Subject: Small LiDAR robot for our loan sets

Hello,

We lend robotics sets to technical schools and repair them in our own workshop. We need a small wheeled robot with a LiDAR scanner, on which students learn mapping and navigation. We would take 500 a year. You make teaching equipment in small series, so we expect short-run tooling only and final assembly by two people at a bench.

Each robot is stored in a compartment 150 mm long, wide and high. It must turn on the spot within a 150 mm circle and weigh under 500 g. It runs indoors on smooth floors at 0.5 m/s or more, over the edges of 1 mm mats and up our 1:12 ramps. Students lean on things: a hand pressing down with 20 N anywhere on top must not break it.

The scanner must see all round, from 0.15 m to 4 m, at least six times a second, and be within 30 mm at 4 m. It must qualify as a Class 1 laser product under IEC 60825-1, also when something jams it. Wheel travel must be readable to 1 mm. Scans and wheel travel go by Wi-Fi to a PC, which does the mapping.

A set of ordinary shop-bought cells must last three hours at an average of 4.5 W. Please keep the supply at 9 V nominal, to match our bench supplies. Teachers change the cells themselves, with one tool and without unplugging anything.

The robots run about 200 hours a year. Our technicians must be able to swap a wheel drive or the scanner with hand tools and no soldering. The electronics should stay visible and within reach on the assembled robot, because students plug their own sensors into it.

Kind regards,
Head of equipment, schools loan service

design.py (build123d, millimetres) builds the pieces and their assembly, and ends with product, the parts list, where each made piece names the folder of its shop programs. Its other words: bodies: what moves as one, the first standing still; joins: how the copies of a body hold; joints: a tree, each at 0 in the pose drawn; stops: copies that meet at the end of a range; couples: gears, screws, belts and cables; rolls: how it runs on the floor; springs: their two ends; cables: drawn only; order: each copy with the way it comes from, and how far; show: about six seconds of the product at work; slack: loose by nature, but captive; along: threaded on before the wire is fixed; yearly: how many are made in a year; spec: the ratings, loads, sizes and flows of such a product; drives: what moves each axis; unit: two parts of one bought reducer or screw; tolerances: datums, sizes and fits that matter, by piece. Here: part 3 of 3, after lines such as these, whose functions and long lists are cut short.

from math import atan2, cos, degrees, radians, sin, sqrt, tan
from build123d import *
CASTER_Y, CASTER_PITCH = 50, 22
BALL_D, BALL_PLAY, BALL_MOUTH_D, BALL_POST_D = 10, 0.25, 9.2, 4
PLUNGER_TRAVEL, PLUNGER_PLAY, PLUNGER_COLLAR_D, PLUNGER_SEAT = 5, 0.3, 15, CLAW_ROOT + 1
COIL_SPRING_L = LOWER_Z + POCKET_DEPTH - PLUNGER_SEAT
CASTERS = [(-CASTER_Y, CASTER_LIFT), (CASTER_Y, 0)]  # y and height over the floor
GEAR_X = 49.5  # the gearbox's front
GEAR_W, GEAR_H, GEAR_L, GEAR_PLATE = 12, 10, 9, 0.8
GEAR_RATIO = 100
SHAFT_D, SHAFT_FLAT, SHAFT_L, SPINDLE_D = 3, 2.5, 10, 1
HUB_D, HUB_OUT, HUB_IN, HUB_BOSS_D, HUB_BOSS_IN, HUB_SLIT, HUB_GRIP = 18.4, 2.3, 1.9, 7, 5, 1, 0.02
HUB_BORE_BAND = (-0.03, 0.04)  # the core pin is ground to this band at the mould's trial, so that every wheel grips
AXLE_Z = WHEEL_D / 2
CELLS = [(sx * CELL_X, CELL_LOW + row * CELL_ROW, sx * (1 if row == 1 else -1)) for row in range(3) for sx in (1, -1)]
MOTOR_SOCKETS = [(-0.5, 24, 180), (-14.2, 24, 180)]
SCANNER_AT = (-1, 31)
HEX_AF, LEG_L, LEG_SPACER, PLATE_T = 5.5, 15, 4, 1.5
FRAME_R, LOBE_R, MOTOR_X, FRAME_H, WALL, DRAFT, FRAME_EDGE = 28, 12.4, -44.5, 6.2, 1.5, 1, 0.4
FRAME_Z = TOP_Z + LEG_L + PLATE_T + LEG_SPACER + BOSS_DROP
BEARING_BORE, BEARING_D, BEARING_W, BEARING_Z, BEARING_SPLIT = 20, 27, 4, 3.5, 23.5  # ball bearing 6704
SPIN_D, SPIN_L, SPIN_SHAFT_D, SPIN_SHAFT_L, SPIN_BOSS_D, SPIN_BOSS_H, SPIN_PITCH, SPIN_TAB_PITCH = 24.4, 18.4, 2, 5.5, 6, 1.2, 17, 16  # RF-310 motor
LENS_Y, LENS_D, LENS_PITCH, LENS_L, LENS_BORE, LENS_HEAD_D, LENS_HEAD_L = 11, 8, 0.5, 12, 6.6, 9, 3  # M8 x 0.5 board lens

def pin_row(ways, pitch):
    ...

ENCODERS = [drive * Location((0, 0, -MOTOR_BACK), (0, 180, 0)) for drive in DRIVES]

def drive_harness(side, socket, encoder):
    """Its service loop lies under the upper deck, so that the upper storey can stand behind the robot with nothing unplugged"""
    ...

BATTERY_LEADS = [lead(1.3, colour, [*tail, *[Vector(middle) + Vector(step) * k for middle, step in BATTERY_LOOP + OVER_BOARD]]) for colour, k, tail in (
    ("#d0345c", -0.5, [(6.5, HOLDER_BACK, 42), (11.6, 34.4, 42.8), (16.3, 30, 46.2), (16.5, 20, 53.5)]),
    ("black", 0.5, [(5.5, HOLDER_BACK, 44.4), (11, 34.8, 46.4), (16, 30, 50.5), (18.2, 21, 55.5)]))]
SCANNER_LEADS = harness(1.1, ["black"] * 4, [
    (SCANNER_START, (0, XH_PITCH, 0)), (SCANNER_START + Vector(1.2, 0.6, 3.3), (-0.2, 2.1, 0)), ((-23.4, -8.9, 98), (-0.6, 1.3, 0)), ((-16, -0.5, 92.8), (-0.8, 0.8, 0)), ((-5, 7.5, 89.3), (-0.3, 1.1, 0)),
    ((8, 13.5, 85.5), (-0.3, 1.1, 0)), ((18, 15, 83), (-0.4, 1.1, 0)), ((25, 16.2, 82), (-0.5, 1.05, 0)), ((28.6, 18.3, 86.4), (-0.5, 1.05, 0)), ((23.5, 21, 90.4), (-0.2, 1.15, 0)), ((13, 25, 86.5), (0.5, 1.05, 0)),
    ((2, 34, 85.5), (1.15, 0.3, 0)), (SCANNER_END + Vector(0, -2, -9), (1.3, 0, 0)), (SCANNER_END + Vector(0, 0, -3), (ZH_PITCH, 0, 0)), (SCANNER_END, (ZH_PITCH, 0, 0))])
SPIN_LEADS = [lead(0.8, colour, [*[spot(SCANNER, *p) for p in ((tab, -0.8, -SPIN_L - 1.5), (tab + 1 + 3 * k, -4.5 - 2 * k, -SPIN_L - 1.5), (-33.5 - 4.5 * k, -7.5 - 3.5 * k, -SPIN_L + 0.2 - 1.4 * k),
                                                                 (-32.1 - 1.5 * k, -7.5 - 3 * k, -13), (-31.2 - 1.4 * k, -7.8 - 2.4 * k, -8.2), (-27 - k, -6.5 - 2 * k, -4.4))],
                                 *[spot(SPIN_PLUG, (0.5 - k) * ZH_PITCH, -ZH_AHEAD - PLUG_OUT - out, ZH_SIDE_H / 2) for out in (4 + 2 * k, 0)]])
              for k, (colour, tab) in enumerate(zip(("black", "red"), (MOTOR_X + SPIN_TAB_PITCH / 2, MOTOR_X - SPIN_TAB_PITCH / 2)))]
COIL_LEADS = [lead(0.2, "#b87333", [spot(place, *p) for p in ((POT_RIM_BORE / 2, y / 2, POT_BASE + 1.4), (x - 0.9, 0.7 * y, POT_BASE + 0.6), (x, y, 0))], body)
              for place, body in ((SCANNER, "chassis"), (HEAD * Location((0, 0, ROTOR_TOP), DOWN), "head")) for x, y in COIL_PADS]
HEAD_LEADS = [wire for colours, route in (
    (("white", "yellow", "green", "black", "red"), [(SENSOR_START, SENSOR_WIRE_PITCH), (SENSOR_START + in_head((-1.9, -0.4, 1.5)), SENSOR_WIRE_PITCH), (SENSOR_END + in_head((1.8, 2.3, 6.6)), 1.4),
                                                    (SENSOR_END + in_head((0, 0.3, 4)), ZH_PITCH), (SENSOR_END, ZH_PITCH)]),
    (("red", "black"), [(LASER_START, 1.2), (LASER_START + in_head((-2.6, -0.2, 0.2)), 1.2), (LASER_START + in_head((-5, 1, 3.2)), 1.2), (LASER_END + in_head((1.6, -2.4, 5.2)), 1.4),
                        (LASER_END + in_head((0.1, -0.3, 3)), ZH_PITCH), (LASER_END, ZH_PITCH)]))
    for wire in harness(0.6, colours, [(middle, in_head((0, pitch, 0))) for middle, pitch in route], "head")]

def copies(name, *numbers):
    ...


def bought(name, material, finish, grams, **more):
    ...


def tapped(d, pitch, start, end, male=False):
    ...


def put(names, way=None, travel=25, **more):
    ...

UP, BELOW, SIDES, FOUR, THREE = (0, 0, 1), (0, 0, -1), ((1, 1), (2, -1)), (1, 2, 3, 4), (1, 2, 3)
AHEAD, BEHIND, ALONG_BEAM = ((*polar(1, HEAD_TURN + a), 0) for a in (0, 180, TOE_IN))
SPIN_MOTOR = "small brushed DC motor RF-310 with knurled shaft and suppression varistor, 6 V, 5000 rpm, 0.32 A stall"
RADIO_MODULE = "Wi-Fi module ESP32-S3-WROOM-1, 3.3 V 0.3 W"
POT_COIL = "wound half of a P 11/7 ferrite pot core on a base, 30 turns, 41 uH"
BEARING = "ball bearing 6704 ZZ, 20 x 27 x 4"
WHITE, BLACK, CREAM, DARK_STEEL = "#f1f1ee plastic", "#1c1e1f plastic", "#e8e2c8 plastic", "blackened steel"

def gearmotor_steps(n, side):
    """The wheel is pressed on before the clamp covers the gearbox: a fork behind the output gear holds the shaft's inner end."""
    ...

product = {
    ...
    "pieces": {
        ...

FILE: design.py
        "Cell": {"bought": "CELL AA", "finish": "#d9d8d6 plastic", "grams": 15},  # lithium, 1.5 V; alkaline cells would last only 2.4 hours
        "Radio module": bought(RADIO_MODULE, "FR4", "#26282a plastic", 1.2),
        "Radio shield": bought(RADIO_MODULE, "nickel silver", "nickel", 1),
        "USB socket": bought("USB-C receptacle, 16 pins, 5 V 3 A", "stainless steel 304", "nickel", 0.6),
        "Battery socket": bought("JST XH socket B2B-XH-A, 2 ways, 3 A", "PA6", WHITE, 0.3),
        "Battery plug": bought("JST XH plug XHP-2, 2 ways, 3 A", "PA6", WHITE, 0.25),
        "Scanner socket": bought("JST XH socket B4B-XH-A, 4 ways, 3 A", "PA6", WHITE, 0.5),
        "Scanner plug": bought("JST XH plug XHP-4, 4 ways, 3 A", "PA6", WHITE, 0.45),
        "Expansion socket": bought("JST ZH socket B6B-ZR, 6 ways, 1 A", "PA6", "#eadbd0 plastic", 0.2),
        "I2C socket": bought("JST ZH socket B5B-ZR, 5 ways, 1 A", "PA6", CREAM, 0.2),
        "Drive socket": bought("JST ZH socket S6B-ZR-SM4A, 6 ways, 1 A", "PA6", CREAM, 0.35),
        "Drive plug": bought("JST ZH plug ZHR-6, 6 ways, 1 A", "PA6", WHITE, 0.15),
        "Base socket": bought("JST ZH socket B4B-ZR-SM4, 4 ways, 1 A", "PA6", CREAM, 0.2),
        "Base plug": bought("JST ZH plug ZHR-4, 4 ways, 1 A", "PA6", WHITE, 0.1),
        "Motor socket": bought("JST ZH socket S2B-ZR-SM4A, 2 ways, 1 A", "PA6", CREAM, 0.15),
        "Motor plug": bought("JST ZH plug ZHR-2, 2 ways, 1 A", "PA6", WHITE, 0.05),
        "Sensor socket": bought("JST ZH socket B5B-ZR-SM4, 5 ways, 1 A", "PA6", CREAM, 0.25),
        "Sensor plug": bought("JST ZH plug ZHR-5, 5 ways, 1 A", "PA6", WHITE, 0.12),
        "Laser socket": bought("JST ZH socket B2B-ZR-SM4, 2 ways, 1 A", "PA6", CREAM, 0.12),
        "Laser plug": bought("JST ZH plug ZHR-2, 2 ways, 1 A", "PA6", WHITE, 0.05),
        "Board spacer": bought("nylon hexagon spacer 5.5 x 5, bore 3.2", "PA6", WHITE, 0.1),
        "Scanner leg": bought("nylon hexagon standoff M3 x 15, female-female, 5.5 across flats", "PA6", BLACK, 0.35, threads=[tapped(3, 0.5, (0, 0, 0), (0, 0, LEG_L))]),
        "Leg spacer": bought("nylon hexagon spacer 5.5 x 4, bore 3.2", "PA6", BLACK, 0.1),
        "Scanner motor": bought(SPIN_MOTOR, "steel", "zinc steel", 21, threads=[tapped(2, 0.4, (0, y, 0), (0, y, -3)) for y in pin_row(2, SPIN_PITCH)]),
        "Scanner motor rotor": bought(SPIN_MOTOR, "steel", "steel", 7),
        "Belt": bought("round drive belt 1.5 mm, endless, 180 long", "polyurethane", "black rubber", 0.4, flexible=True),
        "Bearing inner ring": bought(BEARING, "steel", "steel", 2.2),
        "Bearing outer ring": bought(BEARING, "steel", "steel", 3.7),
        "Primary coil": bought(f"primary coil: {POT_COIL}", "ferrite", "#34363a plastic", 1.3),
        "Secondary coil": bought(f"secondary coil: {POT_COIL}", "ferrite", "#34363a plastic", 1.3),
        "Lens": bought("aspheric board lens f = 16 mm, M8 x 0.5, with 785 nm filter", "PC", "black plastic", 0.5,
                       threads=[tapped(LENS_D, LENS_PITCH, (0, 0, -LENS_L), (0, 0, -LENS_HEAD_L), male=True)]),
        "Laser": bought("laser diode module 785 nm, 3 mW, 3 V 30 mA, 6 x 10", "brass", "brass", 1.4),
        "Line sensor": bought("linear CMOS image sensor, 1024 pixels of 7.8 um, 3.3 V, chip-scale package", "epoxy", "black plastic", 0.03),
        "Light gate": bought("slotted photo interrupter, 2.4 mm gap (angle encoder of the head)", "PC", "black plastic", 0.2),
        **{name: {"bought": size, "finish": DARK_STEEL} for size, names in {
            "ISO4762 M3x10": ("Lower deck screw", "Upper deck screw", "Leg screw", "Caster screw"), "ISO4762 M3x12": ("Board screw",), "ISO4762 M3x14": ("Frame screw",),
            "ISO4762 M2x6": ("Clamp screw",), "ISO4032 M3": ("Caster nut", "Board nut"), "ISO7045 M2x4": ("Motor screw", "Sensor screw"),
            "ISO4762 M2x12": ("Head screw",), "TAPPING 2.2x6.5": ("Base board screw", "Cap screw")}.items() for name in names},
        "Clamp nut": {"bought": "ISO4032 M2", "finish": "zinc steel"},
        "Head insert": {"bought": "INSERT M2x3", "finish": "brass"},
    },
    "bodies": {
        "chassis": ["Lower deck-1"],
        **{f"{name} wheel": [f"Wheel-{n}", f"Tyre-{n}", f"Output shaft-{n}"] for n, name in ((1, "left"), (2, "right"))},
        **{f"{name} rotor": [f"Wheel motor rotor-{n}", f"Encoder magnet-{n}"] for n, name in ((1, "left"), (2, "right"))},
        "front ball": ["Caster ball-1"],
        "plunger": ["Caster plunger-1"],
        "rear ball": ["Caster ball-2"],
        "head": ["Scanner rotor-1", "Bearing outer ring-1", "Secondary coil-1", "Optics mount-1", "Lens-1", "Laser-1", "Head board-1", "Line sensor-1", "Light gate-1",
                 "Sensor board-1", "Sensor socket-1", "Sensor plug-1", "Laser socket-1", "Laser plug-1", "Balance weight-1", "Scanner cap-1",
                 *copies("Sensor screw", 1, 2), *copies("Head insert", *THREE), *copies("Head screw", *THREE), *copies("Cap screw", 1, 2)],
        "pulley": ["Pulley-1", "Scanner motor rotor-1"],
    },
    # each tyre is stretched over its rim's bead, and each cell is held by its spring as well as by the lips
    "joins": [
        *[join for n in (1, 2) for join in (
            [f"Wheel-{n}", f"Output shaft-{n}", "press"], [f"Tyre-{n}", f"Wheel-{n}", "snap"], [f"Encoder magnet-{n}", f"Wheel motor rotor-{n}", "press"],
            [f"Encoder board-{n}", f"Wheel motor end cap-{n}", "solder"],
            [f"Drive socket-{n}", "Controller board-1", "solder"], [f"Drive plug-{n}", f"Drive socket-{n}", "press"])],
        *[[f"{name} socket-1", "Controller board-1", "solder"] for name in ("Battery", "Scanner", "Expansion", "I2C", "USB")], ["Radio module-1", "Controller board-1", "solder"],
        *[[f"{name} plug-1", f"{name} socket-1", "press"] for name in ("Battery", "Scanner", "Base", "Motor", "Sensor", "Laser")],
        *[[f"{name} socket-1", "Base board-1", "solder"] for name in ("Base", "Motor")],
        *[[f"{name}-1", "Head board-1", "solder"] for name in ("Sensor socket", "Laser socket", "Light gate")], ["Line sensor-1", "Sensor board-1", "solder"],
        ["Caster ball-1", "Caster holder-1", "snap"], ["Caster ball-2", "Caster plunger-1", "snap"],
        ["Cell holder-1", "Lower deck-1", "rests"], *[[f"{name}-{n}", "Cell holder-1", how] for name, how in (("Cell", "snap"), ("Holder spring", "press")) for n in range(1, 7)],
        ["Pulley-1", "Scanner motor rotor-1", "press"], ["Bearing outer ring-1", "Scanner rotor-1", "snap"], ["Bearing inner ring-1", "Scanner frame-1", "snap"],
        *[[name, "Scanner rotor-1", "press"] for name in copies("Head insert", *THREE)],
        ["Primary coil-1", "Base board-1", "glue"], ["Secondary coil-1", "Head board-1", "glue"], ["Laser-1", "Optics mount-1", "glue"],
        ["Lens-1", "Optics mount-1", "glue"], ["Sensor board-1", "Optics mount-1", "glue"],  # once focused and trimmed
    ],
    "joints": [
        *[{"name": f"{name} {part}", "type": "hinge", "on": "chassis", "moves": f"{name} {part}", "at": [side * x, 0, AXLE_Z], "axis": [1, 0, 0]}
          for part, x in (("wheel", GEAR_X), ("rotor", GEAR_X - GEAR_L)) for name, side in (("left", 1), ("right", -1))],
        {"name": "caster plunger", "type": "slide", "on": "chassis", "moves": "plunger", "at": [0, CASTER_Y, PLUNGER_SEAT], "axis": [0, 0, 1], "range": [0, PLUNGER_TRAVEL]},
        *[{"name": f"{name} caster", "type": "ball", "on": on, "moves": f"{name} ball", "at": [0, y, lift + BALL_D / 2], "axis": [0, 0, 1], "slack": True}
          for name, on, (y, lift) in zip(("front", "rear"), ("chassis", "plunger"), CASTERS)],
        {"name": "scanner head", "type": "hinge", "on": "chassis", "moves": "head", "at": [*SCANNER_AT, FRAME_Z + BEARING_Z + BEARING_W / 2], "axis": [0, 0, 1]},
        {"name": "scanner motor", "type": "hinge", "on": "chassis", "moves": "pulley", "at": [SCANNER_AT[0] + MOTOR_X, SCANNER_AT[1], FRAME_Z], "axis": [0, 0, 1]},
    ],
    "stops": [{"joint": "caster plunger", "at": at, "between": ["Caster plunger-1", on]} for at, on in ((0, "Caster guide-1"), (PLUNGER_TRAVEL, "Lower deck-1"))],
    "springs": [{"copy": "Caster spring-1", "from": ["plunger", [0, CASTER_Y, PLUNGER_SEAT]], "to": ["chassis", [0, CASTER_Y, PLUNGER_SEAT + COIL_SPRING_L]]}],
    "couples": [
        *[{"follows": f"{name} rotor", "drive": f"{name} wheel", "ratio": GEAR_RATIO, "between": [f"Wheel motor rotor-{n}", f"Output shaft-{n}"], "unit": True} for n, name in ((1, "left"), (2, "right"))],
        {"follows": "scanner motor", "drive": "scanner head", "between": ["Pulley-1", "Scanner rotor-1"], "belt": "Belt-1"},
    ],
    "drives": [
        *[{"joint": f"{name} wheel", "by": [f"Wheel motor-{n}", f"Wheel motor rotor-{n}"], "rated": 0.015, "peak": 0.06, "speed": 1200, "brake": False} for n, name in ((1, "left"), (2, "right"))],
        {"joint": "scanner head", "by": ["Scanner motor-1", "Scanner motor rotor-1"], "rated": 0.003, "peak": 0.008, "speed": 2520, "brake": False},
    ],
    "rolls": {"along": [0, -1, 0], "wheels": [["left wheel", "Tyre-1"], ["right wheel", "Tyre-2"]]},
    # Rails
    #   9 V, 1.9 A at most: six lithium AA cells, 10.8 V when fresh, red and black pair to J1; fuse, series diode and power switch on the controller. Only this rail feeds the wheels, so the switch stops them
    #   5 V, 1.9 A: step-down converter behind a blocking diode; USB-C feeds 1.1 A through a resettable fuse. 3.3 V, 0.5 A: regulator from 5 V, for radio and encoders
    #   servo pins, 5 V: a load switch that limits them to 0.9 A together, and that is on only while the power switch is
    # Loads
    #   wheel motors, pulsed to 6 V and held to 0.4 A each: the DRV8847's two bridges, six-wire leads from J3 and J4 to the encoder boards
    #   wheel encoders: two Hall latches each, to the wheel microcontroller, in the same leads
    #   scanner, 5 V 0.5 A: black four-wire lead from J2 to its base board; a transistor there drives its motor by a two-wire lead and plug
    #   scanner head, 5.5 V 75 mA: fed through the rotary transformer, with no wire; light gate on the head board, laser and sensor board on plugs; data returns by infrared on the axis
    #   laser: a timer on the head board cuts it 12 ms after the last tooth has passed the light gate, whatever the program does
    "cables": [*BATTERY_LEADS, *SCANNER_LEADS, *[wire for (n, side), socket, encoder in zip(SIDES, MOTOR_SOCKETS, ENCODERS) for wire in drive_harness(side, socket, encoder)],
               *SPIN_LEADS, *COIL_LEADS, *HEAD_LEADS],
    "order": [
        put(["Lower deck-1"]),
        {"group": "plunger", "steps": [put(["Caster plunger-1"]), put(["Caster ball-2"], BELOW)]},
        {"group": "rear caster", "steps": [put(["Caster guide-1"]), put(["@plunger"], UP), put(["Caster spring-1"], UP)]},
        put(["Caster holder-1"], BELOW), put(["@rear caster"], BELOW), put(copies("Caster screw", *FOUR), BELOW), put(copies("Caster nut", *FOUR), UP), put(["Caster ball-1"], BELOW),
        *[step for n, side in SIDES for step in gearmotor_steps(n, side)],
        {"group": "battery", "steps": [put(["Cell holder-1", *copies("Holder spring", *range(1, 7)), *copies("Holder eyelet", *range(1, 7))]),
                                       *[put([f"Cell-{n}"], (1 if x > 0 else -1, 0, 0)) for n, (x, _, _) in enumerate(CELLS, 1)]]},
        put(["@battery"], UP, 50),
        {"group": "head board", "steps": [put(["Head board-1"]), put(["Sensor socket-1", "Laser socket-1"], UP), put(["Light gate-1", "Secondary coil-1"], BELOW)]},
        # the optics are focused, trimmed and calibrated on the bench, as one unit
        {"group": "sensor", "steps": [put(["Sensor board-1"]), put(["Line sensor-1"], AHEAD)]},
        {"group": "optics", "steps": [put(["Optics mount-1"]), put(["Laser-1"], ALONG_BEAM), put(["@sensor"], BEHIND), put(copies("Sensor screw", 1, 2), BEHIND), put(["Lens-1"], AHEAD)]},
        {"group": "rotor", "steps": [put(["Scanner rotor-1"]), put(copies("Head insert", *THREE), UP), put(["Bearing inner ring-1", "Bearing outer ring-1"], BELOW)]},
        {"group": "base board", "steps": [put(["Base board-1"]), put(["Base socket-1", "Motor socket-1"], BELOW), put(["Primary coil-1"], UP)]},
        {"group": "scanner", "steps": [
            put(["Scanner frame-1"]), put(["Scanner motor-1", "Scanner motor rotor-1"], BELOW), put(copies("Motor screw", 1, 2), UP), put(["Pulley-1"], UP),
            put(["@rotor"], UP), put(["@head board"], UP),
            put(["Belt-1"], in_place="wound"),  # stretched 5% over head and pulley
            put(["@optics"], UP), put(["Balance weight-1"], UP), put(copies("Head screw", *THREE), UP), put(["Sensor plug-1", "Laser plug-1"], UP),
            put(["Scanner cap-1"], UP), put(copies("Cap screw", 1, 2), UP),
            put(["@base board"], BELOW), put(copies("Base board screw", *THREE), BELOW), put(["Motor plug-1"], (0, -1, 0), 8), put(["Base plug-1"], BELOW)]},

        {"group": "controller", "steps": [put(["Controller board-1"]), put(["Radio module-1", "Radio shield-1"], UP),
                                          put(["USB socket-1", "Battery socket-1", "Scanner socket-1", "Expansion socket-1", "I2C socket-1", *copies("Drive socket", 1, 2)], UP)]},
        # the leads are long enough to be fed through the slot while the upper deck stands beside; for a change of cells it lifts off by four screws, with nothing unplugged
        {"group": "top", "steps": [
            put(["Upper deck-1"]), put(["Cell pad-1"], BELOW), put(copies("Deck post", *FOUR), BELOW), put(copies("Upper deck screw", *FOUR), UP),
            put(copies("Board spacer", *FOUR), UP), put(["@controller"], UP), put(copies("Board screw", *FOUR), UP), put(copies("Board nut", *FOUR), BELOW),
            put(copies("Scanner leg", *THREE), UP), put(copies("Leg screw", *THREE), BELOW)]},
        put(["@top"], UP, 50), put(copies("Lower deck screw", *FOUR), BELOW), put(copies("Drive plug", 1, 2), (0, 1, 0), 8), put(["Battery plug-1"], UP),
        put(["Scanner plate-1"], UP), put(copies("Leg spacer", *THREE), UP), put(["@scanner"], UP, 40), put(copies("Frame screw", *THREE), UP), put(["Scanner plug-1"], UP),
    ],
    "show": [
        {"move": {"scanner head": 720}, "seconds": 1.5, "steady": True},
        {"move": {"roll": 250, "scanner head": 1800}, "seconds": 2.5, "steady": True},
        {"move": {"roll": 0, "scanner head": 2880}, "seconds": 2.5, "steady": True},
    ],
    "tolerances": {"Wheel": {"features": [{"at": [0, (SHAFT_D - HUB_GRIP) / 2, -HUB_BOSS_IN / 2], "size": list(HUB_BORE_BAND)}]}},
    "spec": {"size": [130, 130, 128], "grams": 392, "volts": 9, "watts": 4.5, "run_hours": 3},
}
